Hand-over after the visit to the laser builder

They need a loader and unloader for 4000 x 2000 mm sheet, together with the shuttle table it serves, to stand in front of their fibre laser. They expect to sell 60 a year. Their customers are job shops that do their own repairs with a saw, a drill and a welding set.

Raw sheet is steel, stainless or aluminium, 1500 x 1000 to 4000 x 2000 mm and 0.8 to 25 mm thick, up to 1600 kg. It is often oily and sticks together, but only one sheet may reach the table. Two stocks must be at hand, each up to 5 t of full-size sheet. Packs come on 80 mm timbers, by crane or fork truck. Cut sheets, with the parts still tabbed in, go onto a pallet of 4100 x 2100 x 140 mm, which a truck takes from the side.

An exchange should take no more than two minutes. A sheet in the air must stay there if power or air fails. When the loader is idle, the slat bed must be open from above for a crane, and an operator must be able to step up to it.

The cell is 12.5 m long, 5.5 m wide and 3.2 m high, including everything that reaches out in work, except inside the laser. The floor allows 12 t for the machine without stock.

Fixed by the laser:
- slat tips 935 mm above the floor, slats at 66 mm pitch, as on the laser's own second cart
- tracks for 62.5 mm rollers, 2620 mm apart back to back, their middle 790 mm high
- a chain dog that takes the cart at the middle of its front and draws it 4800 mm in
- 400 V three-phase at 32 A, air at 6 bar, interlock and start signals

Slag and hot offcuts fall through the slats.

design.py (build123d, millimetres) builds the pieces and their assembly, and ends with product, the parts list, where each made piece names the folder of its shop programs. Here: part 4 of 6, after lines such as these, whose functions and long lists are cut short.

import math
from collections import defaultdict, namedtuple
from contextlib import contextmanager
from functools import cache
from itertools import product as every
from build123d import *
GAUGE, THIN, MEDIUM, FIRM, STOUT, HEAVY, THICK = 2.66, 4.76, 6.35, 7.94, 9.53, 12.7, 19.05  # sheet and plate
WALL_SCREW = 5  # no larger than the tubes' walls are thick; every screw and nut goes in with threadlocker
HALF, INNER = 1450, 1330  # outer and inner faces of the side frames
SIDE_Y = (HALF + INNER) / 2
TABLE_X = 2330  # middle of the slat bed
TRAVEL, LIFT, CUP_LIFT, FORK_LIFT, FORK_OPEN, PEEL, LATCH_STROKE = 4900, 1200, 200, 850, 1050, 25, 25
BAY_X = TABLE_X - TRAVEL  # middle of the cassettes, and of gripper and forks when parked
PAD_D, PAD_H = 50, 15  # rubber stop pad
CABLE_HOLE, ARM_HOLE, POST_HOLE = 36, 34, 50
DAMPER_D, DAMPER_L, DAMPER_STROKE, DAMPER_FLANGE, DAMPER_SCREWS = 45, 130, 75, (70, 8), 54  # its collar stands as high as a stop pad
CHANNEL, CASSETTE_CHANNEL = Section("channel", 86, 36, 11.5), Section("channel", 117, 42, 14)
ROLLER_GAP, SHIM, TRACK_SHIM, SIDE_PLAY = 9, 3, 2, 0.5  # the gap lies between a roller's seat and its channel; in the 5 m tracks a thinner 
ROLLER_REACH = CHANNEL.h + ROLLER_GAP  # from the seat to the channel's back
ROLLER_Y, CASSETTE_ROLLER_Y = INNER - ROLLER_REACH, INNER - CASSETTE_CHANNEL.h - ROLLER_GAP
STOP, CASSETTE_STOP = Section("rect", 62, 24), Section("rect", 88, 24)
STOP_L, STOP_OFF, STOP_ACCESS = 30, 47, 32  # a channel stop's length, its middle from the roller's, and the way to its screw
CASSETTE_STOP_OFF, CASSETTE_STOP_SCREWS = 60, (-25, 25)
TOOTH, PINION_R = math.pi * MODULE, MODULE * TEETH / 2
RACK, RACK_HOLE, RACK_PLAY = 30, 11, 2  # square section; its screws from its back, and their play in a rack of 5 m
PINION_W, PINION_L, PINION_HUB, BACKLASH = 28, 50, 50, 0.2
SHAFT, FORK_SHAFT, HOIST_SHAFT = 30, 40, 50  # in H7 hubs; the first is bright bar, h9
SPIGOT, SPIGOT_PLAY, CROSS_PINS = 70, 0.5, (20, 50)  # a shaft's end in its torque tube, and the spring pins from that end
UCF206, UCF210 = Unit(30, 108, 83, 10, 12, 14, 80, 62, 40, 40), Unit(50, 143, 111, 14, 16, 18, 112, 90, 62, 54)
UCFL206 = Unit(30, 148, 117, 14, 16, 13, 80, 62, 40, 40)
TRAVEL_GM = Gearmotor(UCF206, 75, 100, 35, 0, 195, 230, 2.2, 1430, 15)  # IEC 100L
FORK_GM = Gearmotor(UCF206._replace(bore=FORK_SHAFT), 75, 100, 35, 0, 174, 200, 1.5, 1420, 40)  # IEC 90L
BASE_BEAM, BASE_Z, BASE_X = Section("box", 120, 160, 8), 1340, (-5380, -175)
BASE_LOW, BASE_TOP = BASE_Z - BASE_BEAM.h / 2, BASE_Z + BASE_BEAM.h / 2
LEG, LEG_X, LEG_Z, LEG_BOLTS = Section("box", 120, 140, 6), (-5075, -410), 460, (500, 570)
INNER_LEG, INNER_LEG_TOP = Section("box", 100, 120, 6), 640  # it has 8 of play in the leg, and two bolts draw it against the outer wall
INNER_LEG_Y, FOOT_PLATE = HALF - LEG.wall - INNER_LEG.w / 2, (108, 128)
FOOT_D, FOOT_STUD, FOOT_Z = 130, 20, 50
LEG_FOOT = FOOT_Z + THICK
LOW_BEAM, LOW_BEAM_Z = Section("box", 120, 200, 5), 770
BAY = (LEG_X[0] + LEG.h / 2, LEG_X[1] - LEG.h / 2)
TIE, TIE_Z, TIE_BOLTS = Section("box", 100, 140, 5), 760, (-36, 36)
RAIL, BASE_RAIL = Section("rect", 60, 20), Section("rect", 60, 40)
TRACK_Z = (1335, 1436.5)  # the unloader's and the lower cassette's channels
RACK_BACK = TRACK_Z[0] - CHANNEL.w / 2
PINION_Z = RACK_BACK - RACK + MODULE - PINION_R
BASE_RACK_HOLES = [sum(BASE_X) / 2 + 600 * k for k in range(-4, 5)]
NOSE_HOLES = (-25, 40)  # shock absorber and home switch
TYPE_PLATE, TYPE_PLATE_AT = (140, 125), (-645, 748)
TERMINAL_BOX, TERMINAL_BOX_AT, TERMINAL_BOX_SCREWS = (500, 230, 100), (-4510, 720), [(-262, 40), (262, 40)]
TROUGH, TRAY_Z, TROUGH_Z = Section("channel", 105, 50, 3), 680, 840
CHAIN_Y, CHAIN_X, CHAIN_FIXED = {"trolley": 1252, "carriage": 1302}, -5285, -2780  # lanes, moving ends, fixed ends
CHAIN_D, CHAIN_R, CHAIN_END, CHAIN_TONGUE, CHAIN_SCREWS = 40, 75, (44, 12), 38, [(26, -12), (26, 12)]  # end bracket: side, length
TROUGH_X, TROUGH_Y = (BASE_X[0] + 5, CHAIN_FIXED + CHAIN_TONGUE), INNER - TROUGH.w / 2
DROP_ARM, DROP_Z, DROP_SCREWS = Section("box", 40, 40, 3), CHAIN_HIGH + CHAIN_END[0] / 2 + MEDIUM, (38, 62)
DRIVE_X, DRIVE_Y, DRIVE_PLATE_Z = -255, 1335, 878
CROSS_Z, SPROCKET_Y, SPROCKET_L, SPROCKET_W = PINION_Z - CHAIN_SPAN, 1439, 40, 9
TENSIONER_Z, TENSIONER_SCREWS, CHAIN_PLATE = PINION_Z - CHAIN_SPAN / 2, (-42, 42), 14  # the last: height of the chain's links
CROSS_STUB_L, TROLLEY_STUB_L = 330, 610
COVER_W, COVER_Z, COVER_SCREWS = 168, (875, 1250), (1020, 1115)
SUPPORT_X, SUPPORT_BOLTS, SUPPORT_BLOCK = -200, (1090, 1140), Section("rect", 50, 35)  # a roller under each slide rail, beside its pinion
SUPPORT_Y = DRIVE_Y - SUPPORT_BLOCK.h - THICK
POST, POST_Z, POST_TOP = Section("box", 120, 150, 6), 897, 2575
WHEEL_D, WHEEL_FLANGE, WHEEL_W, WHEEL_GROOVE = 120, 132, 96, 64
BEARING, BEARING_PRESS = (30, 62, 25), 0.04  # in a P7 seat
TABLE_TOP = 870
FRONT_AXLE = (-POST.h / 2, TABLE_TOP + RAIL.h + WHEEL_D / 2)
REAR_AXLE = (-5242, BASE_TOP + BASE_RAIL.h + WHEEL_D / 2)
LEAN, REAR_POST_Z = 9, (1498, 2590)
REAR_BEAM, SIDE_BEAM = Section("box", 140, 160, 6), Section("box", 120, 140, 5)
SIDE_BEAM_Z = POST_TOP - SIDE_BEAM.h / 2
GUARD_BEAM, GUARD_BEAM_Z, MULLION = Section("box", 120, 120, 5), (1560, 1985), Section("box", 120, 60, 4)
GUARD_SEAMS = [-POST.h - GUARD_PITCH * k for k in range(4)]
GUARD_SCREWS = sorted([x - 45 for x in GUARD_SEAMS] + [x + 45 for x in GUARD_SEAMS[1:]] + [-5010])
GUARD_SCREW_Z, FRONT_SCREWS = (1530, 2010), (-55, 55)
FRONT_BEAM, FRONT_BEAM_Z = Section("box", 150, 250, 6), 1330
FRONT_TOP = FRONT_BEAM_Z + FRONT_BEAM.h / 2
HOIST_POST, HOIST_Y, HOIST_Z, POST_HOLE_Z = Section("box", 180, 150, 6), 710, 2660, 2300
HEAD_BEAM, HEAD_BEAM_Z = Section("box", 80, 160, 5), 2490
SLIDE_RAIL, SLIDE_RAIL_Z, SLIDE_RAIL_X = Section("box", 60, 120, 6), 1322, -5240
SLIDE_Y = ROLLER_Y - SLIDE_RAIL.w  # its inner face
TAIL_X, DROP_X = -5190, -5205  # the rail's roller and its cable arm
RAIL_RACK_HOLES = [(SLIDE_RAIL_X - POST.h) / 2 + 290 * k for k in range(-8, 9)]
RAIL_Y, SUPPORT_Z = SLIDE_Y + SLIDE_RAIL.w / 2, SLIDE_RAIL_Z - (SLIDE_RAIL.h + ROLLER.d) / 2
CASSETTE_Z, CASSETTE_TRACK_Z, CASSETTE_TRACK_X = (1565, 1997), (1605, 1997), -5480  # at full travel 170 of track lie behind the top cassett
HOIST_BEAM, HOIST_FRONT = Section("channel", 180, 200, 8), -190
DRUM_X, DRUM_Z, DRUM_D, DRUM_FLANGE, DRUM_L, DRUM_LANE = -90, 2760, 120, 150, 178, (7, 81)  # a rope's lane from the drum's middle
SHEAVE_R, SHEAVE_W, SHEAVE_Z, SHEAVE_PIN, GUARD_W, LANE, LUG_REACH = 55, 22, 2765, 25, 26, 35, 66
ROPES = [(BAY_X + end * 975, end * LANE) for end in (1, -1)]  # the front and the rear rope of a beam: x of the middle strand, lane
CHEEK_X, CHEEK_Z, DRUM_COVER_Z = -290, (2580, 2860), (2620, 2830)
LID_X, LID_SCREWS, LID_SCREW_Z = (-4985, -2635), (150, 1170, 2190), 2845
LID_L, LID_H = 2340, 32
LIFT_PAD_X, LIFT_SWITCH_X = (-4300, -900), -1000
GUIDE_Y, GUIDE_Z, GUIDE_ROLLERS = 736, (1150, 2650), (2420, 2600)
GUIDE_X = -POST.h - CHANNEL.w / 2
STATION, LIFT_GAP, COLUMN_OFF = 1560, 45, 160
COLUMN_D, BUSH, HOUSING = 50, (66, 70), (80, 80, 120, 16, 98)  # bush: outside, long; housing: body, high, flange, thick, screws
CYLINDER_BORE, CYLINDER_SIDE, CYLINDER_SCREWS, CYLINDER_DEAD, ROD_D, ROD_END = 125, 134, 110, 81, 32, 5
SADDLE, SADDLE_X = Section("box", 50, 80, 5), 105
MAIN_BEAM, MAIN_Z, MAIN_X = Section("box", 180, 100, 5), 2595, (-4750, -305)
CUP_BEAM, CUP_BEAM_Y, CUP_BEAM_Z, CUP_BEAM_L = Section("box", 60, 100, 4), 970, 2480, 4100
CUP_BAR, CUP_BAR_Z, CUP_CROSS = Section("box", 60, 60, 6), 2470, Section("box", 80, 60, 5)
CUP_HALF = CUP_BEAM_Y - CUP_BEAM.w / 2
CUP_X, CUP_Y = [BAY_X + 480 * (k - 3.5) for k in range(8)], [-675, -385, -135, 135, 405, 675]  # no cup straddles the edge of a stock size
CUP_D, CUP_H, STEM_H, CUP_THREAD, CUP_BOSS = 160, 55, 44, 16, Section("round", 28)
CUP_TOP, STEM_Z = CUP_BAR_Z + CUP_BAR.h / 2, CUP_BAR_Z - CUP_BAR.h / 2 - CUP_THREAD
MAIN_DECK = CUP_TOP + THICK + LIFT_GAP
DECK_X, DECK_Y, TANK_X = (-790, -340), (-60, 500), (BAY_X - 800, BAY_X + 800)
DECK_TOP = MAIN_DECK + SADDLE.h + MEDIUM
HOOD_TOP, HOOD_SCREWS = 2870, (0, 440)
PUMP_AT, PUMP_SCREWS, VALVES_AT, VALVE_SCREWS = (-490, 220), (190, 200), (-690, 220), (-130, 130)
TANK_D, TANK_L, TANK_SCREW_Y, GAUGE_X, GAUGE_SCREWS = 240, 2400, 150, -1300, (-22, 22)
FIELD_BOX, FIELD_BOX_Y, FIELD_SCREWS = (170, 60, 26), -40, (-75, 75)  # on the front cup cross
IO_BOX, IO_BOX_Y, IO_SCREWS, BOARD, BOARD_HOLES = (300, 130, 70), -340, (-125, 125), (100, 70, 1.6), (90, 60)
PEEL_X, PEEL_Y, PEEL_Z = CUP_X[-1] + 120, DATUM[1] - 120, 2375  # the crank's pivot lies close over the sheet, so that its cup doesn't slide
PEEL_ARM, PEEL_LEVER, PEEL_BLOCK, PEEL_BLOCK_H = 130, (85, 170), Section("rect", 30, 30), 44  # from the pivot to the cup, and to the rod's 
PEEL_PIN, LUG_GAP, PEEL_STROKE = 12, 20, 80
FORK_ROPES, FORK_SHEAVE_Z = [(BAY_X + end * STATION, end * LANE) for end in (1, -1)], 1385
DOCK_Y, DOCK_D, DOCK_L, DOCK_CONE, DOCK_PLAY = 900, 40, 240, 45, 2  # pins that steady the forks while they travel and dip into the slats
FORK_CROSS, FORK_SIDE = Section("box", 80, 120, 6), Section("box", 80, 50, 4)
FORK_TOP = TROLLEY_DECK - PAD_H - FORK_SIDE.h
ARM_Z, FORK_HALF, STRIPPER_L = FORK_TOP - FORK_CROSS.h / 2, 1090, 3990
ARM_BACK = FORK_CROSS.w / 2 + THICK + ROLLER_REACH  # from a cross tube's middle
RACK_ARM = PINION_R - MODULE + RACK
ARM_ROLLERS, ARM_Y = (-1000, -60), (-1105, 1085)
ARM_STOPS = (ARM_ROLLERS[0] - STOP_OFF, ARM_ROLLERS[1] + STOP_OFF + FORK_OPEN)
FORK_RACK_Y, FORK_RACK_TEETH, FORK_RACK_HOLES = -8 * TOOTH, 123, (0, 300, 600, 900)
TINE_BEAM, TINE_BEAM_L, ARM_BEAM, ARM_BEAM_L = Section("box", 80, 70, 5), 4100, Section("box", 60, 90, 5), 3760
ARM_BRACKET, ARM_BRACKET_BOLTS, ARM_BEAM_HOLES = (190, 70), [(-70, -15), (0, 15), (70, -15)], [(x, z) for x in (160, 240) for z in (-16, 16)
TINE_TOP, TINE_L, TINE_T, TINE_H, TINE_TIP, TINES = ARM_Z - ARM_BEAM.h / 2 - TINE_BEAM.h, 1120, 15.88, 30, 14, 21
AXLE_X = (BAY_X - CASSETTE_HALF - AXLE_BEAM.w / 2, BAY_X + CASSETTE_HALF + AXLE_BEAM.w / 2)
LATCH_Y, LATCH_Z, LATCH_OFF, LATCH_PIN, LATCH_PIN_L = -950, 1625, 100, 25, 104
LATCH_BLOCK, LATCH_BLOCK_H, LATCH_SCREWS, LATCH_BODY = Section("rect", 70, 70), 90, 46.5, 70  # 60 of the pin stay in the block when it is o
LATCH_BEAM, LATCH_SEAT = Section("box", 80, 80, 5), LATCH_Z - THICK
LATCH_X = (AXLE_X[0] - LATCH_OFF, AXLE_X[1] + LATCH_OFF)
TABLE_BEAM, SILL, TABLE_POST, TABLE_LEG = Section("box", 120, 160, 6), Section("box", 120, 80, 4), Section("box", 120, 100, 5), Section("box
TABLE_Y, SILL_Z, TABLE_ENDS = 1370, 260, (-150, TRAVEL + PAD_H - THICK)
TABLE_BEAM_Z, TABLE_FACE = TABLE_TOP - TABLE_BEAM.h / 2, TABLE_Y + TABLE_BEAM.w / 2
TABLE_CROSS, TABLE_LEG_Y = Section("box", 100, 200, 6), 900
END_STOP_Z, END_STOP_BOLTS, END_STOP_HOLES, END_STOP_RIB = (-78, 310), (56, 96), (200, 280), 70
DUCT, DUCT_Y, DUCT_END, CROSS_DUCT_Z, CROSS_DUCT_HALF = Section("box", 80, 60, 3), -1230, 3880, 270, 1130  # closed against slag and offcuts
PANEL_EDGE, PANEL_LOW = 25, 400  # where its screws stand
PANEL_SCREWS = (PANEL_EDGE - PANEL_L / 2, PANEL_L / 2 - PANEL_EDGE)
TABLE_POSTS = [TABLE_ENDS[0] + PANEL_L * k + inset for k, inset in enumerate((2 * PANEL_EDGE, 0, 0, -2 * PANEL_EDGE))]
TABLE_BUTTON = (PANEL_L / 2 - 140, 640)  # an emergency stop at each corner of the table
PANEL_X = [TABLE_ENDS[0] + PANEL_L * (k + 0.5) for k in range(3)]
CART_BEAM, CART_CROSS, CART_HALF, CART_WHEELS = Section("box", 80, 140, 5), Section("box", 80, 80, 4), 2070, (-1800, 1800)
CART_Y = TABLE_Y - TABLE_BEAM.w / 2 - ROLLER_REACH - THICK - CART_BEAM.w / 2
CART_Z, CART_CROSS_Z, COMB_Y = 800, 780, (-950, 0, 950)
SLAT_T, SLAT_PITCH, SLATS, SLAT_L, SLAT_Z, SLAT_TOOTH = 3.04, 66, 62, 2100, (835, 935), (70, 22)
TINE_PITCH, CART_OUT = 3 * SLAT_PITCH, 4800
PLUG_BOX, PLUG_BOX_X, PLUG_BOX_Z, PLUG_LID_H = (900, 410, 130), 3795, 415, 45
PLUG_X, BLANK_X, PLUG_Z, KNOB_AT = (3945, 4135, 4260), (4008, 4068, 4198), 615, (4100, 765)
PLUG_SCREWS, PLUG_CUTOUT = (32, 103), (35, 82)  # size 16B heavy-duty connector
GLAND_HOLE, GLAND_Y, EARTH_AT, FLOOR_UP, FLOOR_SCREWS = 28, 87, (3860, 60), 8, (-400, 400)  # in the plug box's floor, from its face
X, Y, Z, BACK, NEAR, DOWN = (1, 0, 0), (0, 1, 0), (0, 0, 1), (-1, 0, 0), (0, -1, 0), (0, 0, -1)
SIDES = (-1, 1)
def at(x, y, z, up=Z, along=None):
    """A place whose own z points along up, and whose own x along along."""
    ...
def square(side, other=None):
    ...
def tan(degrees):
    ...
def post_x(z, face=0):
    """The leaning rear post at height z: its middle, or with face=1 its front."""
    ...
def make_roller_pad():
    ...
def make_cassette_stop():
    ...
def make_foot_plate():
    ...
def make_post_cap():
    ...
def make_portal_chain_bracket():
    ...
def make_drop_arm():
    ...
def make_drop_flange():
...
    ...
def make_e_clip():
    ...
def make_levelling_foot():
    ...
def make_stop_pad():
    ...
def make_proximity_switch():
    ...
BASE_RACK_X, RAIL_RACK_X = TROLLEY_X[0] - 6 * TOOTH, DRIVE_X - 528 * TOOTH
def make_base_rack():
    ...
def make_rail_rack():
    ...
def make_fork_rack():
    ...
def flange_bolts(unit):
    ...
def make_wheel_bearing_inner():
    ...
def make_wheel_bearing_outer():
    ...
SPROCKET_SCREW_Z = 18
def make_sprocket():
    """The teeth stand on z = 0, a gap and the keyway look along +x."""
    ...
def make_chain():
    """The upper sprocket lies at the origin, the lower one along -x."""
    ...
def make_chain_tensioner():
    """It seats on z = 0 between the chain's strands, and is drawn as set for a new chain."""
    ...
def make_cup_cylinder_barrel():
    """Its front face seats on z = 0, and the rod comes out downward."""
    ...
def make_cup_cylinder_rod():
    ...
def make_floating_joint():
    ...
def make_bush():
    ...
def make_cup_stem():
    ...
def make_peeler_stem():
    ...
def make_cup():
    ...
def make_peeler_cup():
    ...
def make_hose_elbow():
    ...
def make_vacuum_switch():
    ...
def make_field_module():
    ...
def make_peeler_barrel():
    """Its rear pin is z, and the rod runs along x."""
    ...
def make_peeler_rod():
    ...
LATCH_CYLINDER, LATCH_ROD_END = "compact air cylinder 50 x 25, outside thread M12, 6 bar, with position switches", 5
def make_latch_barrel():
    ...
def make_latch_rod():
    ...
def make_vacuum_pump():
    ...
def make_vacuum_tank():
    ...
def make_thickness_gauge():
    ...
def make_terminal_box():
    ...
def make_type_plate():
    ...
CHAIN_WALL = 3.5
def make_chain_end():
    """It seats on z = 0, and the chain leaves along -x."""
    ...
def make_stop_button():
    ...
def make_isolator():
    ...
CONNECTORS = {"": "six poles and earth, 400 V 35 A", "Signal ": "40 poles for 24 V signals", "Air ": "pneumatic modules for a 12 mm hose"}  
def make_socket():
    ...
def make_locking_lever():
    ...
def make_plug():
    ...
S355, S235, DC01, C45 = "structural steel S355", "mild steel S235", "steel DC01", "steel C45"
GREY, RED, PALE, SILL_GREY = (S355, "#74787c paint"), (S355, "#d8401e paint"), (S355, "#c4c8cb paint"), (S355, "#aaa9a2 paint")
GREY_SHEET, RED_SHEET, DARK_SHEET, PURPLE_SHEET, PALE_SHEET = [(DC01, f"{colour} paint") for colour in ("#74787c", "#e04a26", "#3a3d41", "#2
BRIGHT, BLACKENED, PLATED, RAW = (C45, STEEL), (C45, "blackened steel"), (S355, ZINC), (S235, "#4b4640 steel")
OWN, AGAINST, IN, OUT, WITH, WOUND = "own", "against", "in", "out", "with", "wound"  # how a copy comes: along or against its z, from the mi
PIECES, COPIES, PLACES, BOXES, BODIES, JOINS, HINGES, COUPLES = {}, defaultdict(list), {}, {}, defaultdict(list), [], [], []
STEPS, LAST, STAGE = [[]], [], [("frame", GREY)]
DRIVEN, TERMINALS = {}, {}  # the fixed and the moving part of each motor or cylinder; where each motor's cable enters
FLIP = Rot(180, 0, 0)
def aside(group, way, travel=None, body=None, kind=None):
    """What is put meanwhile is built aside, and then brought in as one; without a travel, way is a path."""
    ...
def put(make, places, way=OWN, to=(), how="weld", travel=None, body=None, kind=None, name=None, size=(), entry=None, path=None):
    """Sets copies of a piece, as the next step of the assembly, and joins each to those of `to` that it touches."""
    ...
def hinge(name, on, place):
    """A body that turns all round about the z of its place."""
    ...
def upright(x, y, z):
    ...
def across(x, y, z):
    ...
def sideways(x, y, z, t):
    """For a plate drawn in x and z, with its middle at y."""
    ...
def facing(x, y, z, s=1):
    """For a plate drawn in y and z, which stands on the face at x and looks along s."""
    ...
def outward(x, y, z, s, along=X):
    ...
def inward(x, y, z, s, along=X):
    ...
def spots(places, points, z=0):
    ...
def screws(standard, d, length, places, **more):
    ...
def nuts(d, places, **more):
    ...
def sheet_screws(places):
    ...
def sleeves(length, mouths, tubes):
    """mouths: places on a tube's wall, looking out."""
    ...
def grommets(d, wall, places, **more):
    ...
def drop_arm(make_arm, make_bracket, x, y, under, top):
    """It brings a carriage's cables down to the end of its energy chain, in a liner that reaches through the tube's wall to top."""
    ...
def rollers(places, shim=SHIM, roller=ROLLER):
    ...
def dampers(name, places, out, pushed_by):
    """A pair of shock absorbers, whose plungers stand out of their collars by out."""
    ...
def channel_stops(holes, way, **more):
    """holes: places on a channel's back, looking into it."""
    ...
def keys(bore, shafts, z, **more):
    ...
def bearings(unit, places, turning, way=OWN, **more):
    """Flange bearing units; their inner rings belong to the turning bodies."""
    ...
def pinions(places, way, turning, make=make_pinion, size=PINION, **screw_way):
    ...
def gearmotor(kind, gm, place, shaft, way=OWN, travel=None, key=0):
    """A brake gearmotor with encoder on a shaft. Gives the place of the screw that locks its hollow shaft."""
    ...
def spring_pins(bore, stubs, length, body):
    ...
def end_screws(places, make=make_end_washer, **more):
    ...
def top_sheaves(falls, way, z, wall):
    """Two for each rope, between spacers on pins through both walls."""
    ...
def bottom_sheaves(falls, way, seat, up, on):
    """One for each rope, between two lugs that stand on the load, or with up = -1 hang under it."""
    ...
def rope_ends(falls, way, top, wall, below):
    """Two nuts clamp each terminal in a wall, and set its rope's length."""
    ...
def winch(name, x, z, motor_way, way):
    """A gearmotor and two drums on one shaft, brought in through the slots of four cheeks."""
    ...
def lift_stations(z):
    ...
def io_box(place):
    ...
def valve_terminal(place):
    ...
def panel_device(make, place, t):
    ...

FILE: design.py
def latch(x, body, out):
    """A cylinder on its block pushes a pin through the lower cassette's eye."""
    top = at(x, LATCH_Y, LATCH_Z + LATCH_BLOCK_H)
    rod = top * Pos(0, 0, -out)
    with aside(f"{body} cylinder", Z, LATCH_PIN_L + 40):
        barrel, = put(make_latch_barrel, [top])
        piston, = put(make_latch_rod, [rod], WITH, body=body)
        put(make_latch_pin, [rod * Pos(0, 0, -LATCH_ROD_END) * FLIP], body=body, kind=BRIGHT)
    screws("ISO4762", 6, 80, spots([top], square(LATCH_SCREWS), LATCH_BODY))
    return [barrel, piston]

def shuttle_table():
    x0, x1 = TABLE_ENDS
    with aside("table", Z, 100):
        sills = put(make_sill, [at(x0, s * TABLE_Y, SILL_Z) for s in SIDES], kind=SILL_GREY)
        posts = put(make_table_post, [at(x, s * TABLE_Y, SILL_TOP, (-s, 0, 0), Z) for x in TABLE_POSTS for s in SIDES], Z, sills)
        crosses = put(make_table_cross, [across(x, -TABLE_HALF, SILL_Z + (TABLE_CROSS.h - SILL.h) / 2) for x in TABLE_POSTS], DOWN, sills + posts)
        put(make_cable_duct, [at(x0, DUCT_Y, DUCT_Z)], DOWN, crosses)
        put(make_cross_duct, [across(CROSS_DUCT_X, -CROSS_DUCT_HALF, CROSS_DUCT_Z)], BACK, crosses)
        feet = [(x, s * TABLE_LEG_Y) for x in TABLE_POSTS for s in SIDES]
        legs = put(make_table_leg, [upright(x, y, LEG_FOOT) for x, y in feet], DOWN, crosses)
        put(make_foot_plate, [across(x, y, FOOT_Z) for x, y in feet], DOWN, legs)
        beams = put(make_table_beam, [at(x0, s * TABLE_Y, TABLE_BEAM_Z, (0, 0, s)) for s in SIDES], Z, posts)
        put(make_table_cap, [facing(x, s * TABLE_Y, TABLE_BEAM_Z, end) for x, end in zip(TABLE_ENDS, SIDES) for s in SIDES], to=beams)
        put(make_table_rail, [at(x0, s * SIDE_Y, TABLE_TOP + RAIL.h / 2) for s in SIDES], Z, beams, kind=(S355, "steel"))
        put(make_table_channel, [inward(x0, TABLE_HALF, TABLE_BEAM_Z, s) for s in SIDES], to=beams)
        put(make_levelling_foot, [at(x, y, 0) for x, y in feet], DOWN)
        channel_stops([inward(CART_STOP, TABLE_HALF, TABLE_BEAM_Z, s) for s in SIDES], IN)
        with aside("cart", X, CART_OUT, "cart"):  # it runs out into the laser, to which the exchange chain and the second cart belong
            sides = put(make_cart_beam, [at(TABLE_X - CART_HALF - CART_BEAM.w, s * CART_Y, CART_Z) for s in SIDES])
            ends = put(make_cart_end, [at(TABLE_X + s * (CART_HALF + CART_BEAM.w / 2), -s * CART_INNER, CART_Z, Z, (0, s, 0)) for s in SIDES], Z, sides)
            crosses = put(make_cart_cross, [across(TABLE_X + 7 * SLAT_PITCH * (k - 4), -CART_INNER, CART_CROSS_Z) for k in range(9)], Z, sides)
            put(make_cart_lug, [at(TABLE_X + CART_HALF + CART_BEAM.w, 0, CART_Z - THICK / 2)], X, ends)
            combs = []
            for s in SIDES:
                combs += put(make_slat_comb, [at(TABLE_X, y + s * GAUGE / 2, 0, (0, -s, 0), (s, 0, 0)) for y in COMB_Y], Z, crosses, kind=RAW)
            seats = [outward(TABLE_X + x, CART_Y + CART_BEAM.w / 2, TABLE_BEAM_Z, s) for x in CART_WHEELS for s in SIDES]
            put(make_roller_pad, seats, to=sides, name="Cart roller pad")
            rollers(spots(seats, [(0, 0)], THICK), TRACK_SHIM)
        put(make_slat, [facing(TABLE_X + SLAT_PITCH * (k - (SLATS - 1) / 2) - SLAT_T / 2, 0, 0) for k in range(SLATS)], Z, combs, "rests", body="cart", kind=RAW)
        put(make_table_panel, [sideways(PANEL_X[1], s * (TABLE_FACE + GAUGE / 2), 0, GAUGE) for s in SIDES], OUT, kind=PURPLE_SHEET)
        for k, s in TABLE_BUTTONS:
            with aside(f"end panel {k + 1} {s + 1}", (0, s, 0), 60, kind=PURPLE_SHEET):
                panel = put(make_end_panel, [at(PANEL_X[1 + k], s * (TABLE_FACE + GAUGE / 2) + k * GAUGE / 2, 0, (0, -k, 0), (k, 0, 0))])
                panel_device(make_stop_button, TABLE_BUTTONS[k, s], GAUGE)
                if (k, s) == (1, -1):
                    plug_box(panel)
        sheet_screws([outward(x + k, TABLE_FACE + GAUGE, z, s) for s in SIDES for x in PANEL_X for k in PANEL_SCREWS for z in (PANEL_LOW, TABLE_BEAM_Z)])


PLUG_FACE = TABLE_FACE + GAUGE + PLUG_BOX[2]
TABLE_BUTTONS = {(k, s): outward(PANEL_X[1 + k] + k * TABLE_BUTTON[0], TABLE_FACE + GAUGE, TABLE_BUTTON[1], s) for k, s in every(SIDES, SIDES)}


def connectors(make, places, finish, grams):
    names = [(word + make.__name__.removeprefix("make_")).capitalize() for word in CONNECTORS]
    entries = [sold(f"coded heavy-duty connector size 16B, bulkhead housing and hood, {insert}", "aluminium", finish, grams) for insert in CONNECTORS.values()]
    return [put(make, [place], name=name, entry=listed)[0] for place, name, listed in zip(places, names, entries)]


def plug_box(panel):
    box = put(make_plug_box, [at(PLUG_MIDDLE, -PLUG_FACE, PLUG_BOX_Z, Y, Z)], NEAR, panel)
    panel_device(make_isolator, outward(KNOB_AT[0], PLUG_FACE, KNOB_AT[1], -1), GAUGE)
    y, top = PLUG_BOX[2] / 2 - PLUG_FACE, PLUG_BOX_Z + PLUG_BOX[1]
    lid = put(make_plug_box_lid, [at(PLUG_BOX_X, y, top + PLUG_LID_H, DOWN)], Z, box + panel, kind=PALE_SHEET)
    put(make_lid_end, [facing(PLUG_MIDDLE + k * (PLUG_BOX[0] / 2 - GAUGE), y, top + (PLUG_LID_H - GAUGE) / 2, k) for k in SIDES], to=lid + box, kind=PALE_SHEET)
    sockets, blanks = [[outward(x, PLUG_FACE, PLUG_Z, -1) for x in xs] for xs in (PLUG_X, BLANK_X)]
    put(make_blank_plate, blanks, kind=PALE_SHEET)
    housings = connectors(make_socket, sockets, "#7d8186 paint", 190)
    holes = square(*PLUG_SCREWS)
    screws("ISO7380", 4, 10, spots(blanks, holes, GAUGE) + spots(sockets, holes, 4))
    nuts(4, [place * FLIP for place in spots(blanks + sockets, holes, -GAUGE)])
    with aside("plug box floor", DOWN, 40):
        floor = at(0, -PLUG_FACE, PLUG_BOX_Z + FLOOR_UP)
        put(make_plug_box_floor, [floor * Pos(PLUG_MIDDLE, 0)], kind=PLATED)
        grommets(GLAND_HOLE, STOUT, spots([floor], [(x, GLAND_Y) for x in PLUG_X], STOUT))
        sheet_screws(spots([floor], [EARTH_AT], STOUT))
    sheet_screws([outward(PLUG_MIDDLE + x, PLUG_FACE, PLUG_BOX_Z + FLOOR_UP + STOUT / 2, -1) for x in FLOOR_SCREWS])
    connectors(make_plug, sockets, "#c9cbc8 paint", 260)
    put(make_locking_lever, sockets, Z, housings, "clamp")


TERMINAL_BOX_BACK = outward(TERMINAL_BOX_AT[0], HALF, TERMINAL_BOX_AT[1], -1)


def base():
    with aside("base", Z, 100):
        for s in SIDES:
            with aside(f"base side {s + 1}", (0, s, 0), 200):
                beam = put(make_base_beam, [at(BASE_X[s < 0], s * SIDE_Y, BASE_Z, Z, (s, 0, 0))])
                outer = put(make_leg, [at(x, s * SIDE_Y, LEG_Z, (-s, 0, 0), Z) for x in LEG_X], DOWN, beam)
                sleeves(LEG.w, [outward(x, HALF, TIE_Z + z, s) for x in LEG_X for z in TIE_BOLTS], outer)
                low = put(make_low_beam, [at(BAY[0], s * SIDE_Y, LOW_BEAM_Z)], OUT, outer)
                put(make_base_nose, [facing(BASE_X[1], s * SIDE_Y, BASE_Z)], to=beam)
                put(make_base_tail, [facing(BASE_X[0], s * SIDE_Y, BASE_Z, -1)], to=beam)
                put(make_base_rail, [at(BASE_X[0], s * SIDE_Y, BASE_TOP + BASE_RAIL.h / 2)], Z, beam, kind=(S355, "steel"))
                channel = put(make_base_channel, [inward(BASE_X[0], INNER, TRACK_Z[0], s)], to=beam)
                put(make_base_track, [inward(BASE_X[0], INNER, TRACK_Z[1], s)], to=beam + channel)
                put(make_drive_plate, [sideways(DRIVE_X, s * (DRIVE_Y + THICK / 2), 0, THICK)], DOWN, beam)
                if s > 0:
                    put(make_cable_tray, [at(BAY[0] + 20, TROUGH_Y, TRAY_Z)], IN, low)
                    put(make_chain_trough, [at(TROUGH_X[0], TROUGH_Y, TROUGH_Z)], IN, low + outer)
                    ends = [at(CHAIN_FIXED, y, TROUGH_Z + TROUGH.wall) for y in CHAIN_Y.values()]
                    put(make_chain_end, ends)
                    screws("ISO7380", WALL_SCREW, 12, spots(ends, CHAIN_SCREWS, CHAIN_WALL))
                    nuts(WALL_SCREW, [place * FLIP for place in spots(ends, CHAIN_SCREWS, -TROUGH.wall)])
                for x in LEG_X:
                    with aside(f"inner leg {x} {s + 1}", DOWN, 200):
                        y = s * INNER_LEG_Y
                        inner = put(make_inner_leg, [at(x, y, LEG_FOOT, (-s, 0, 0), Z)])
                        put(make_leg_nut_plate, [sideways(x, y + s * (INNER_LEG.w / 2 - INNER_LEG.wall - THICK / 2), 0, THICK)], Z, inner, travel=180)
                        put(make_foot_plate, [across(x, y, FOOT_Z)], DOWN, inner)
                        if x == LEG_X[1]:
                            put(make_foot_bracket, [sideways(x + INNER_LEG.h / 2, y + s * 32, LEG_FOOT, STOUT)], X, inner)
                        put(make_levelling_foot, [at(x, y, 0)], DOWN)
                screws("ISO4017", 16, 35, [outward(x, HALF, z, s) for x in LEG_X for z in LEG_BOLTS])
                put(make_type_plate, [outward(TYPE_PLATE_AT[0], HALF, TYPE_PLATE_AT[1], s)], to=low, how="glue")
                put(make_base_rack, [at(BASE_RACK_X, s * (INNER - RACK / 2), RACK_BACK, DOWN)], IN)
                screws("ISO4762", 8, 40, [inward(x, INNER - RACK, RACK_BACK - RACK_HOLE, s) for x in BASE_RACK_HOLES])
                put(make_proximity_switch, [facing(BASE_X[1] + STOUT, s * SIDE_Y, BASE_Z + NOSE_HOLES[1])])
            if s < 0:
                for x in LEG_X:
                    with aside(f"tie {x}", Y, 100):
                        tie = put(make_tie, [across(x, THICK - INNER, TIE_Z)])
                        put(make_tie_plate, [outward(x, INNER - THICK, TIE_Z, k) for k in SIDES], to=tie)
            screws("ISO4017", 16, 140, [outward(x, HALF, TIE_Z + z, s) for x in LEG_X for z in TIE_BOLTS])
        dampers("home", [facing(BASE_X[1] + STOUT, s * SIDE_Y, BASE_Z + NOSE_HOLES[0]) for s in SIDES], -POST.h - BASE_X[1] - STOUT - PAD_H, ["Front post-1", "Front post-2"])
        put(make_terminal_box, [TERMINAL_BOX_BACK])
        screws("ISO4762", WALL_SCREW, 10, spots([TERMINAL_BOX_BACK], TERMINAL_BOX_SCREWS, 3))
        travel_drive()
        supports()


def supports():
    """A roller carries each slide rail beside its pinion, and keeps the unloader's weight off the teeth."""
    for s in SIDES:
        seat = inward(SUPPORT_X, SUPPORT_Y, 0, s)
        put(make_support_block, [inward(SUPPORT_X, DRIVE_Y - SUPPORT_BLOCK.h / 2, SUPPORT_Z0, s, Z)], kind=PLATED)
        put(make_support_plate, [sideways(SUPPORT_X, s * (SUPPORT_Y + THICK / 2), 0, THICK)], IN, kind=PLATED)
        screws("ISO4017", 16, 70, [Pos(0, 0, z) * seat for z in SUPPORT_BOLTS])
        rollers([Pos(0, 0, SUPPORT_Z) * seat])


def travel_drive():
    """Gearmotor, cross shaft and two chains. The pinions follow once the portal is in."""
    cross = hinge("travel shaft", "frame", at(DRIVE_X, 0, CROSS_Z, Y))
    turning = [hinge(f"{side} pinion shaft", "frame", at(DRIVE_X, 0, PINION_Z, Y)) for side in ("near", "far")]
    stubs, shafts = [[inward(DRIVE_X, SPROCKET_Y, z, s, key) for s in SIDES] for z, key in ((CROSS_Z, DOWN), (PINION_Z, Z))]
    flange = inward(DRIVE_X, DRIVE_Y, CROSS_Z, -1, DOWN)
    lock = gearmotor("Travel", TRAVEL_GM, flange, cross)
    screws("ISO4017", 10, 35, [place * FLIP for place in spots([flange], square(UCF206.bolts), -THICK)])
    with aside("near cross stub", NEAR, CROSS_STUB_L, cross):
        put(make_cross_stub, stubs[:1], kind=BRIGHT)
        keys(SHAFT, stubs[:1], CROSS_STUB_SEATS[1])
    screws("ISO4026", 6, 8, lock, body=cross)
    put(make_cross_tube, [at(DRIVE_X, CROSS_STUB_L - SPROCKET_Y - SPIGOT + 2, CROSS_Z, DOWN, Y)], Y, travel=SPIGOT + 5, body=cross, kind=(S355, STEEL))
    put(make_cross_stub, stubs[1:], Y, body=cross)
    spring_pins(SHAFT, stubs, CROSS_STUB_L, cross)
    put(make_pinion_shaft, shafts, OUT, body=turning, kind=BRIGHT)
    lower, upper = [[outward(DRIVE_X, DRIVE_Y + THICK, z, s) for s in SIDES] for z in (CROSS_Z, PINION_Z)]
    inner = [inward(DRIVE_X, DRIVE_Y, PINION_Z, s) for s in SIDES]
    bearings(UCFL206, lower + upper + inner, [cross, cross, *turning, *turning], travel=150)
    screws("ISO4017", UCFL206.bolt, 30, spots(lower, flange_bolts(UCFL206), UCFL206.flange))
    screws("ISO4017", UCFL206.bolt, 60, spots(upper, flange_bolts(UCFL206), UCFL206.flange))
    nuts(UCFL206.bolt, spots(inner, flange_bolts(UCFL206), UCFL206.flange), travel=150)
    tensioners = [outward(DRIVE_X, DRIVE_Y + THICK, TENSIONER_Z, s) for s in SIDES]
    put(make_chain_tensioner, tensioners)
    screws("ISO4762", 8, 20, spots(tensioners, [(0, y) for y in TENSIONER_SCREWS], 8))
    keys(SHAFT, stubs + shafts, PINION_SHAFT_SEATS[0], body=[cross, cross, *turning])
    keys(SHAFT, shafts, PINION_SHAFT_SEATS[1], body=turning)
    for k, s in enumerate(SIDES):
        with aside(f"chain drive {k + 1}", (0, s, 0), SPROCKET_L + 10):
            low, high = put(make_sprocket, [stubs[k], shafts[k]], body=[cross, turning[k]])
            chain, = put(make_chain, [shafts[k] * Pos(0, 0, SPROCKET_W / 2)], WOUND)
        screws("ISO4026", 6, 12, [place * at(0, SHAFT / 2 + 12, SPROCKET_SCREW_Z, Y) for place in (stubs[k], shafts[k])], body=[cross, turning[k]], travel=45)
        end_screws([stubs[k] * FLIP], body=cross)
        COUPLES.append({"follows": cross, "drive": turning[k], "between": [high, low], "belt": chain})
        with aside(f"chain cover {k + 1}", (0, s, 0), HALF - DRIVE_Y + 10, kind=RED_SHEET):
            cover = put(make_chain_cover, [inward(DRIVE_X, HALF, COVER_Z[0], s, Z)])
            put(make_cover_floor, [at(DRIVE_X, s * HALF, COVER_Z[0], Z, (-s, 0, 0))], DOWN, cover)
    sheet_screws([at(DRIVE_X + COVER_W / 2, s * (DRIVE_Y + THICK / 2), z, X) for s in SIDES for z in COVER_SCREWS])


def portal_frame():
    sides, posts = {}, []
    for s, side in zip(SIDES, ("near", "far")):
        y = s * SIDE_Y
        with aside(f"portal side {side}", (0, s, 0), 200):
            rear = put(make_rear_post, [at(post_x(REAR_POST_Z[0]), y, REAR_POST_Z[0], (-1, 0, tan(LEAN)), (tan(LEAN), 0, 1))])
            beams = put(make_side_beam, [at(post_x(SIDE_BEAM_Z, 1), y, SIDE_BEAM_Z)], OUT, rear)
            makers = (make_lower_guard_beam_near, make_upper_guard_beam_near) if s < 0 else (make_lower_guard_beam_far, make_upper_guard_beam_far)
            guard = [put(make, [at(post_x(z, 1), y, z)], OUT, rear)[0] for make, z in zip(makers, GUARD_BEAM_Z)]
            front = put(make_front_post, [upright(-POST.h / 2, y, POST_Z)], X, beams + guard)
            put(make_post_cap, [across(-POST.h / 2, y, POST_TOP)], to=front)
            put(make_mullion, [upright(x, y, GUARD_BEAM_Z[0] + GUARD_BEAM.h / 2) for x in GUARD_SEAMS[1:]], OUT, guard)
            put(make_front_gusset, [sideways(0, s * (HALF + MEDIUM / 2), 0, MEDIUM)], OUT, front + beams)
            put(make_rear_gusset, [sideways(0, s * (HALF + MEDIUM / 2), 0, MEDIUM)], OUT, rear + beams)
            put(make_cassette_channel, [inward(CASSETTE_TRACK_X, INNER, z, s) for z in CASSETTE_TRACK_Z], to=guard + rear)
        sides[s], posts = rear, posts + front
        if s < 0:
            cross = put(make_front_beam, [across(-POST.h / 2, -INNER, FRONT_BEAM_Z)], Y, front, travel=100)
    JOINS.append([cross[0], posts[1], "weld"])
    rear_posts = sides[-1] + sides[1]
    rear_x, rear_z = post_x(REAR_POST_Z[1]), REAR_POST_Z[1] + REAR_BEAM.h / 2
    rear = put(make_rear_beam, [across(rear_x, THIN - HALF, rear_z)], Z, rear_posts)
    put(make_rear_beam_cap, [outward(rear_x, HALF - THIN, rear_z, s) for s in SIDES], to=rear)
    put(make_rear_beam_strap, [facing(rear_x - REAR_BEAM.w / 2, s * HOIST_Y, rear_z, -1) for s in SIDES], to=rear)
    put(make_rear_knee, [facing(rear_x - 15 - s * MEDIUM / 2, s * INNER, REAR_POST_Z[1], s) for s in SIDES], BACK, rear + rear_posts)
    hoist_posts = put(make_hoist_post, [upright(-POST.h / 2, s * HOIST_Y, FRONT_TOP) for s in SIDES], Z, cross)
    head_x = HEAD_BEAM.w / 2 - POST.h
    put(make_head_beam, [across(head_x, HOIST_POST.w / 2 - HOIST_Y, HEAD_BEAM_Z)], X, hoist_posts, travel=160)
    put(make_head_strut, [across(head_x, y, HEAD_BEAM_Z) for y in (-INNER, HOIST_Y + HOIST_POST.w / 2)], X, hoist_posts + posts, travel=160)
    beam = put(make_latch_beam, [across(head_x, -INNER, LATCH_SEAT - LATCH_BEAM.h / 2)], X, hoist_posts + posts, travel=160)
    bracket = put(make_tow_bracket, [at(LATCH_X[1], LATCH_Y, LATCH_SEAT)], Z, beam)
    put(make_latch_block, [upright(LATCH_X[1], LATCH_Y, LATCH_Z)], Z, bracket)
    put(make_guide_channel, [inward(GUIDE_X, GUIDE_Y + ROLLER_REACH, GUIDE_Z[0], s, Z) for s in SIDES], BACK, hoist_posts + cross)
    tails = put(make_hoist_tail, [facing(HOIST_REAR - STOUT, s * HOIST_Y, HOIST_Z + HOIST_BEAM.h / 2 - 25) for s in SIDES], to=rear)
    hoist = put(make_hoist_beam, [at(HOIST_REAR, s * HOIST_Y, HOIST_Z) for s in SIDES], Z, tails)
    put(make_cheek, [sideways(0, s * HOIST_Y + k * (HOIST_BEAM.w + THICK) / 2, 0, THICK) for s in SIDES for k in SIDES], Z, hoist + hoist_posts)
    flanges = put(make_rail_flange, [facing(-POST.h, s * RAIL_Y, FRONT_BEAM_Z, -1) for s in SIDES], to=cross)
    rails = [put(make, [at(SLIDE_RAIL_X, s * (SLIDE_Y + SLIDE_RAIL.w / 2), SLIDE_RAIL_Z)], DOWN, flanges)[0] for make, s in ((make_slide_rail_near, -1), (make_slide_rail_far, 1))]
    put(make_rail_plug, [inward(TAIL_X, ROLLER_Y - SLIDE_RAIL.wall, TRACK_Z[0], s) for s in SIDES], BACK, rails)
    put(make_slide_channel, [inward(SLIDE_RAIL_X, SLIDE_Y, TRACK_Z[0], s) for s in SIDES], to=rails + flanges)


def wheels():
    for k, ((x, z), s) in enumerate(every((FRONT_AXLE, REAR_AXLE), SIDES)):
        middle = outward(x, SIDE_Y, z, s)
        turning, seats = hinge(f"wheel {k + 1}", "carriage", at(x, s * SIDE_Y, z, Y)), [middle * turn * Pos(0, 0, WHEEL_W / 2 - BEARING[2]) for turn in (Pos(), FLIP)]
        with aside(turning, (-tan(LEAN) * (z == REAR_AXLE[1]), 0, -1), 130):
            wheel = put(make_wheel, [middle], body=turning, kind=BRIGHT)
            put(make_wheel_bearing_outer, seats, to=wheel, how="press", body=turning)
            put(make_wheel_bearing_inner, seats, WITH)
            for seat, way in zip(seats, SIDES[::-s]):
                put(make_wheel_spacer, [seat * at(0, 0, BEARING[2], X, Z)], (0, way, 0), kind=PLATED)
        put(make_axle, [inward(x, HALF, z, s)], OUT, kind=(C45, ZINC))
        end_screws([inward(x, INNER, z, s)])
        rail = ("Table rail" if z == FRONT_AXLE[1] else "Base rail") + f"-{1 + (s > 0)}"
        COUPLES.append({"follows": turning, "drive": "travel", "between": [wheel[0], rail], "friction": True})


def hoist():
    half = HOIST_BEAM.w / 2
    top_sheaves(ROPES, -1, SHEAVE_Z, HOIST_BEAM.wall)
    put(make_stop_pad, [at(x, s * HOIST_Y, HOIST_Z, DOWN) for x in LIFT_PAD_X for s in SIDES])
    put(make_proximity_switch, [at(LIFT_SWITCH_X, s * HOIST_Y, HOIST_Z, DOWN) for s in SIDES])
    winch("hoist", DRUM_X, DRUM_Z, DOWN, X)
    grommets(POST_HOLE, HOIST_POST.wall, [outward(-POST.h / 2, HOIST_Y * s * k + HOIST_POST.w / 2, POST_HOLE_Z, k) for s in SIDES for k in SIDES])
    covers = [facing(0, s * HOIST_Y, 0) for s in SIDES]
    put(make_drum_cover, covers, kind=GREY_SHEET)
    sheet_screws(spots(covers, [(k * (half + THICK / 2), z) for k in SIDES for z in DRUM_COVER_Z], GAUGE))


def cups(points, make_stem=make_cup_stem, make=make_cup):
    stems = [at(x, y, STEM_Z) for x, y in points]
    put(make_stem, stems, DOWN, travel=CUP_THREAD + 10)
    put(make, stems, WITH)


GAUGE_AT = outward(GAUGE_X, CUP_BEAM_Y + CUP_BEAM.w / 2, CUP_BEAM_Z, 1, BACK)
FIELD_AT = across(BAY_X + STATION, FIELD_BOX_Y, CUP_TOP)
VACUUM_SWITCHES = [at(x, CUP_Y[2], CUP_TOP + CUP_THREAD, Z, NEAR) for x in CUP_X]


def cup_frame():
    moving = "cup frame"
    with aside(moving, DOWN, 100, moving):
        beams = put(make_cup_beam, [at(BAY_X - CUP_BEAM_L / 2, s * CUP_BEAM_Y, CUP_BEAM_Z) for s in SIDES])
        put(make_cup_beam_cap, [facing(BAY_X + k * CUP_BEAM_L / 2, s * CUP_BEAM_Y, CUP_BEAM_Z, k) for s in SIDES for k in SIDES], to=beams)
        bars = put(make_cup_bar, [across(x, -CUP_HALF, CUP_BAR_Z) for x in CUP_X], Z, beams)
        crosses = put(make_cup_cross, [across(BAY_X + k * STATION, -CUP_HALF, CUP_BAR_Z) for k in SIDES], Z, beams)
        put(make_lift_foot, lift_stations(CUP_TOP), Z, crosses)
        lugs = [PEEL_Y + k * (LUG_GAP + STOUT) / 2 + STOUT / 2 for k in SIDES]
        put(make_crank_lug, [at(PEEL_X, y, PEEL_Z, NEAR) for y in lugs], X, bars)
        put(make_cylinder_lug, [at(BAY_X + STATION, y, CUP_TOP, NEAR, Z) for y in lugs], Z, crosses)
        put(make_cup_boss, [upright(x, y, STEM_Z) for x in CUP_X for y in CUP_Y], DOWN, bars)
        put(make_cup_boss, [upright(x, y, CUP_TOP) for x in CUP_X for y in CUP_Y[2:4]], Z, bars)
        cups([(x, y) for x in CUP_X for y in CUP_Y])
        put(make_hose_elbow, [at(x, CUP_Y[3], CUP_TOP + CUP_THREAD) for x in CUP_X])
        put(make_vacuum_switch, VACUUM_SWITCHES)
        put(make_field_module, [FIELD_AT])
        screws("ISO4762", WALL_SCREW, 12, spots([FIELD_AT], [(x, 0) for x in FIELD_SCREWS], 6))
        put(make_thickness_gauge, [GAUGE_AT])
        screws("ISO4762", 4, 10, spots([GAUGE_AT], [(0, y) for y in GAUGE_SCREWS], 6))
        peeler()


PEEL_PIVOTS = [(PEEL_X, PEEL_Z), (BAY_X + STATION, PEEL_Z + PEEL_LEVER[1]), (PEEL_X + PEEL_LEVER[0], PEEL_Z + PEEL_LEVER[1])]  # crank, barrel, rod


def peeler():
    """A cylinder rocks a bell crank, whose cup bends up the sheet's corner."""
    with aside("peeler", X, 100, "peeler"):
        crank = put(make_peeler_crank, [sideways(PEEL_X, PEEL_Y, PEEL_Z, THICK)])
        put(make_peeler_block, [upright(PEEL_X + PEEL_ARM, PEEL_Y, STEM_Z)], X, crank)
        cups([(PEEL_X + PEEL_ARM, PEEL_Y)], make_peeler_stem, make_peeler_cup)
        put(make_hose_elbow, [at(PEEL_X + PEEL_ARM, PEEL_Y, STEM_Z + PEEL_BLOCK_H, Z, NEAR)])
    cylinder = [at(PEEL_PIVOTS[1][0], PEEL_Y, PEEL_PIVOTS[1][1], NEAR)]
    DRIVEN["peeler"] = put(make_peeler_barrel, cylinder, Z, body="peeler barrel") + put(make_peeler_rod, cylinder, WITH, body="peeler rod")
    pins, bodies = [at(x, PEEL_Y - LUG_GAP / 2 - STOUT, z, Y) for x, z in PEEL_PIVOTS], ["cup frame", "cup frame", "peeler rod"]
    put(make_pivot_pin, pins, NEAR, body=bodies, kind=(C45, ZINC))
    put(make_e_clip, spots(pins, [(0, 0)], PIN_GRIP + 0.025), Z, body=bodies, name="E-clip", entry={"bought": "DIN6799 9"})

def gripper():
    stations = lift_stations(MAIN_DECK)
    guides = spots(stations, [(0, COLUMN_OFF)])
    with aside("gripper", DOWN, GUIDE_ROLLERS[1] - GUIDE_Z[0] + 50, "gripper", RED):
        beams = put(make_main_beam, [at(MAIN_X[0], s * HOIST_Y, MAIN_Z) for s in SIDES])
        caps = put(make_main_cap, [facing(x, s * HOIST_Y, MAIN_Z, k) for x, k in zip(MAIN_X, SIDES) for s in SIDES], to=beams)
        put(make_guide_plate, [sideways(0, s * (GUIDE_Y - THICK / 2), 0, THICK) for s in SIDES], X, caps)
        saddle = lambda x: across(x, -SADDLE_HALF, MAIN_DECK + SADDLE.h / 2)
        saddles = put(make_gripper_saddle, [saddle(BAY_X + a * STATION + k * SADDLE_X) for a in SIDES for k in SIDES], Z, beams)
        put(make_tank_saddle, [saddle(x) for x in TANK_X], Z, beams)
        decked = put(make_rear_deck_saddle, [saddle(DECK_X[0])], Z, beams) + put(make_front_deck_saddle, [saddle(DECK_X[1])], Z, beams)
        put(make_deck, [at(0, 0, DECK_TOP - MEDIUM)], to=decked)
        put(make_lift_plate, spots(stations, [(0, 0)], -THICK), DOWN, saddles)
        rollers([outward(GUIDE_X, GUIDE_Y, z, s) for z in GUIDE_ROLLERS for s in SIDES])
        housings = put(make_bush_housing, guides)
        put(make_bush, spots(guides, [(0, 0)], HOUSING[1] - BUSH[1]), to=housings, how="press")
        screws("ISO4762", 10, 30, spots(guides, square(HOUSING[4] / math.sqrt(2)), HOUSING[3]))
        barrels = put(make_cup_cylinder_barrel, stations, travel=LIFT_GAP + 10)
        DRIVEN["cup lift"] = [barrels[0], put(make_cup_cylinder_rod, stations, WITH, body="cup frame")[0]]
        screws("ISO4017", 12, 35, [place * FLIP for place in spots(stations, square(CYLINDER_SCREWS), -THICK)])
        put(make_floating_joint, stations, DOWN, body="cup frame")
        bottom_sheaves(ROPES, -1, MAIN_LOW, -1, beams)
        rope_ends(ROPES, -1, MAIN_LOW + MAIN_BEAM.wall, MAIN_BEAM.wall, 40)
        put(make_vacuum_pump, [at(*PUMP_AT, DECK_TOP)])
        screws("ISO4762", 6, 16, spots([at(*PUMP_AT, DECK_TOP)], square(*PUMP_SCREWS), 8))
        valve_terminal(across(*VALVES_AT, DECK_TOP))
        put(make_pump_hood, [at(sum(DECK_X) / 2, DECK_Y[0], HOOD_TOP, DOWN, Y)], Z, kind=RED_SHEET)
        sheet_screws([facing(x + k * (SADDLE.w / 2 + GAUGE), y, MAIN_DECK + SADDLE.h / 2, k) for x, k in zip(DECK_X, SIDES) for y in HOOD_SCREWS])
        put(make_vacuum_tank, [at(BAY_X, 0, MAIN_DECK + SADDLE.h)])
        screws("ISO4762", WALL_SCREW, 12, [at(x, s * TANK_SCREW_Y, MAIN_DECK + SADDLE.h + 6) for x in TANK_X for s in SIDES])
        io_box(GRIPPER_IO)
        cup_frame()
        put(make_cup_column, spots(guides, [(0, 0)], -LIFT_GAP), body="cup frame", kind=(C45, "chrome"), travel=LIFT_GAP + HOUSING[1] + 5)
        screws("ISO4762", 20, 45, [place * FLIP for place in spots(stations + guides, [(0, 0)], -LIFT_GAP - THICK)], body="cup frame", travel=170)
    channel_stops([inward(GUIDE_X, GUIDE_Y + ROLLER_REACH, GUIDE_ROLLERS[0] - LIFT - STOP_OFF, s, Z) for s in SIDES], IN)


GRIPPER_IO = facing(DECK_X[1] + SADDLE.w / 2, IO_BOX_Y, MAIN_DECK + SADDLE.h / 2)


def portal():
    with aside("portal", X, TRAVEL + 600, "carriage"):
        portal_frame()
        wheels()
        rollers([outward(TAIL_X, ROLLER_Y, TRACK_Z[0], s) for s in SIDES], TRACK_SHIM)
        put(make_rail_rack, [at(RAIL_RACK_X, s * (SLIDE_Y - RACK / 2), RACK_BACK, DOWN) for s in SIDES], IN)
        screws("ISO4762", 6, 40, [inward(x, SLIDE_Y - RACK, RACK_BACK - RACK_HOLE, s) for x in RAIL_RACK_HOLES for s in SIDES])
        backs = [inward(AXLE_X[1] + CASSETTE_STOP_OFF, INNER, CASSETTE_TRACK_Z[0], s) for s in SIDES]
        put(make_cassette_stop, [back * Pos(-STOP_L / 2, 0, CASSETTE_CHANNEL.wall + STOP.h / 2) for back in backs], IN, kind=PLATED)
        screws("ISO4762", 12, 35, [place * FLIP for place in spots(backs, [(0, y) for y in CASSETTE_STOP_SCREWS])])
        DRIVEN["tow pin"] = latch(LATCH_X[1], "tow pin", 0)
        hoist()
        gripper()
        top = LID_SCREW_Z + LID_H - 10
        put(make_hoist_lid, [at(x, s * HOIST_Y, top, DOWN) for x in LID_X for s in SIDES], Z, kind=DARK_SHEET)
        sheet_screws([at(start + x, s * HOIST_Y + k * (HOIST_BEAM.w / 2 + GAUGE), LID_SCREW_Z, (0, k, 0)) for start in LID_X for x in LID_SCREWS for s in SIDES for k in SIDES])
        put(make_side_guard, [sideways(x, s * (HALF + GAUGE / 2), 0, GAUGE) for x in GUARD_SEAMS[:3] for s in SIDES], OUT, kind=GREY_SHEET)
        put(make_rear_guard, [sideways(0, s * (HALF + GAUGE / 2), 0, GAUGE) for s in SIDES], OUT, kind=GREY_SHEET)
        sheet_screws([outward(x, HALF + GAUGE, z, s) for x in GUARD_SCREWS for z in GUARD_SCREW_Z for s in SIDES])
        wall = FRONT_BEAM.wall
        grommets(CABLE_HOLE, wall, [facing(wall - POST.h, RAIL_Y, SLIDE_RAIL_Z)], travel=POST.h + 10)
        grommets(CABLE_HOLE, wall, [at(-POST.h / 2, s * HOIST_Y, FRONT_TOP - wall, DOWN) for s in SIDES], path=[(0, 0, SLIDE_RAIL_Z - FRONT_TOP + wall / 2), (POST.h, 0, 0)])
        put(make_front_guard, [facing(0, 0, 0)], kind=GREY_SHEET)
        put(make_kick_plate, [facing(0, 0, FRONT_BEAM_Z)], kind=GREY_SHEET)
        sheet_screws([facing(GAUGE, s * HOIST_Y + y, z) for s in SIDES for y in FRONT_SCREWS for z in GUARD_SCREW_Z] + [facing(GAUGE, y, FRONT_BEAM_Z + z) for y, z in KICK_HOLES])
    under = at(DROP_X, RAIL_Y, SLIDE_RAIL_Z - SLIDE_RAIL.h / 2, DOWN)
    with aside("cable arm", [(0, 0, -12), (0, -300, 0)], body="carriage"):
        drop_arm(make_drop_arm, make_portal_chain_bracket, DROP_X, RAIL_Y, put(make_drop_flange, [under]), under.position.Z + SLIDE_RAIL.wall)
    screws("ISO4762", 6, 14, spots([under], [(x, 0) for x in DROP_SCREWS], MEDIUM), body="carriage")
    gears = pinions([outward(DRIVE_X, TRAVEL_PINION_Y, PINION_Z, s, Z) for s in SIDES], IN, ["near pinion shaft", "far pinion shaft"])
    COUPLES[:0] = [{"follows": f"{side} pinion shaft", "drive": "travel", "ratio": 1 / FEED, "between": [gears[k], f"Rail rack-{k + 1}"]} for k, side in enumerate(("near", "far"))]
    stops = [facing(TABLE_ENDS[1] + THICK, s * TABLE_Y, TABLE_BEAM_Z) for s in SIDES]
    for k, stop in enumerate(stops, 1):
        with aside(f"end stop {k}", X, 50):
            upright_plate = put(make_end_stop, [stop])
            put(make_end_stop_rib, [sideways(stop.position.X + THICK, stop.position.Y + s * (TABLE_BEAM.w - HEAVY) / 2, TABLE_BEAM_Z, HEAVY) for s in SIDES], X, upright_plate)
    screws("ISO4017", 16, 40, spots(stops, square(*END_STOP_BOLTS), THICK))
    dampers("end", [place * FLIP for place in spots(stops, [(0, END_STOP_HOLES[0])])], DAMPER_STROKE, ["Front post-1", "Front post-2"])
    put(make_proximity_switch, [place * FLIP for place in spots(stops, [(0, END_STOP_HOLES[1])])])


FEED = math.radians(PINION_R)  # mm of rack for a degree of pinion
COMB_TURN = {"near comb": Pos(BAY_X, 0), "far comb": Pos(BAY_X, 0) * Rot(0, 0, 180)}


def comb(name):
    """Tines on a beam, and three arms that run on the fork frame's rollers; drawn for the near side."""
    turn, s = COMB_TURN[name], 1 if name == "far comb" else -1
    with aside(name, (0, s, 0), ARM_Y[1] - ARM_Y[0] + 20, name):
        upper = put(make_arm_beam, [turn * at(-ARM_BEAM_L / 2, ARM_Y[0] - ARM_BEAM.w / 2, ARM_Z)])
        lower = put(make_tine_beam, [turn * at(-TINE_BEAM_L / 2, ARM_Y[0] - TINE_BEAM.w / 2, TINE_TOP + TINE_BEAM.h / 2)], DOWN, upper)
        put(make_tine, [turn * facing(TINE_PITCH * (k - TINES // 2) - TINE_T / 2, ARM_Y[0] - TINE_BEAM.w, TINE_TOP) for k in range(TINES)], DOWN, lower, kind=(S355, "#8a3420 paint"))
        brackets = [turn * at(x, ARM_Y[0] - ARM_BEAM.w, ARM_Z, NEAR) for x in ARM_X]
        put(make_arm_bracket, brackets, to=upper)
        screws("ISO4017", 10, 16, spots(brackets, ARM_BRACKET_BOLTS, HEAVY))
        put(make_fork_arm, [turn * at(x, ARM_Y[0], ARM_Z, BACK, Y) for x in ARM_X], Z, upper)
        put(make_rack_arm, [turn * at(RACK_ARM, ARM_Y[0], ARM_Z, X, Y)], Z, upper)
        put(make_fork_rack, [turn * at(RACK_ARM, FORK_RACK_Y, ARM_Z, BACK, Y)])
        screws("ISO10642", 8, 25, [turn * at(RACK_ARM + CHANNEL.wall, y, ARM_Z, X) for y in FORK_RACK_HOLES])
        channel_stops([turn * at(x, ARM_STOPS[0], ARM_Z, BACK, Y) for x in ARM_X], OWN)
    STAGE.append((name, RED))
    channel_stops([turn * at(x, ARM_STOPS[1], ARM_Z, BACK, Y) for x in ARM_X], OWN, path=[(s * (CHANNEL.h - CHANNEL.wall + 2), 0, 0), (0, 0, -CHANNEL.w + 10)])
    STAGE.pop()


def fork_frame():
    with aside("fork frame", DOWN, DOCK_L, "fork frame"):
        crosses = put(make_fork_cross, [at(BAY_X + end * STATION, -end * FORK_HALF, ARM_Z, Z, (0, end, 0)) for end in SIDES])
        sides = put(make_fork_side, [at(BAY_X - STRIPPER_L / 2, s * (FORK_HALF - FORK_SIDE.w / 2), FORK_TOP + FORK_SIDE.h / 2) for s in SIDES], Z, crosses)
        middle = put(make_fork_drive_cross, [across(BAY_X + x, -FORK_HALF, ARM_Z) for x in FORK_CROSS_X[1:3]], DOWN, sides)
        put(make_fork_deck, [at(BAY_X, 0, FORK_TOP)], Z, middle)
        faces = [(x - ARM_BACK + FORK_CROSS.w / 2, 1) for x in ARM_X] + [(FORK_CROSS_X[2] - FORK_CROSS.w / 2, -1)]
        seats = [turn * facing(x, y, ARM_Z, k) for turn in COMB_TURN.values() for x, k in faces for y in ARM_ROLLERS]
        put(make_roller_pad, seats, to=crosses + middle)
        put(make_stripper, [turn * at(0, -FORK_HALF, 0, NEAR) for turn in COMB_TURN.values()], to=sides + crosses + middle)
        rollers(spots(seats, [(0, 0)], THICK))
        brackets = put(make_rope_bracket, [at(x, s * HOIST_Y + lane, FORK_TOP) for x, lane in FORK_ROPES for s in SIDES], Z, crosses)
        bottom_sheaves(FORK_ROPES, 1, FORK_TOP + THICK, 1, brackets)
        rope_ends(FORK_ROPES, 1, FORK_TOP + THICK, THICK, 30)
        docks = [at(BAY_X + end * STATION, s * DOCK_Y, FORK_TOP) for end in SIDES for s in SIDES]
        put(make_dock_pin, docks, kind=(C45, ZINC))
        screws("ISO4762", 20, 45, [place * FLIP for place in spots(docks, [(0, 0)], -FORK_CROSS.wall)], travel=170)
        shaft, flange = hinge("fork shaft", "fork frame", at(BAY_X, 0, ARM_Z)), at(BAY_X, 0, FORK_TOP + THICK, Z, Y)
        lock = gearmotor("Fork", FORK_GM, flange, shaft, key=-90)
        screws("ISO4017", 10, 35, [place * FLIP for place in spots([flange], square(UCF206.bolts), -THICK)])
        foot = at(BAY_X, 0, ARM_Z - PINION_W / 2)
        with aside("fork shaft", Z, FORK_SHAFT_L, shaft):
            put(make_fork_shaft, [foot], kind=BRIGHT)
            for z in FORK_SEATS:
                keys(FORK_SHAFT, [foot], z)
        screws("ISO4026", 6, 8, lock, body=shaft)
        for name in COMB_TURN:
            comb(name)
        gear, = pinions([foot], DOWN, shaft, make_fork_pinion, FORK_PINION, path=[(0, PINION_R, 0), (0, 0, -90), (TINE_PITCH / 2, 0, 0), (0, 0, -150)])
        end_screws([foot * FLIP], make_fork_washer, body=shaft)
    COUPLES.append({"follows": shaft, "drive": "forks", "ratio": -1 / FEED, "between": [gear, "Fork rack-1"]})
    COUPLES.append({"follows": "far comb", "drive": shaft, "ratio": -FEED, "between": ["Fork rack-2", gear]})
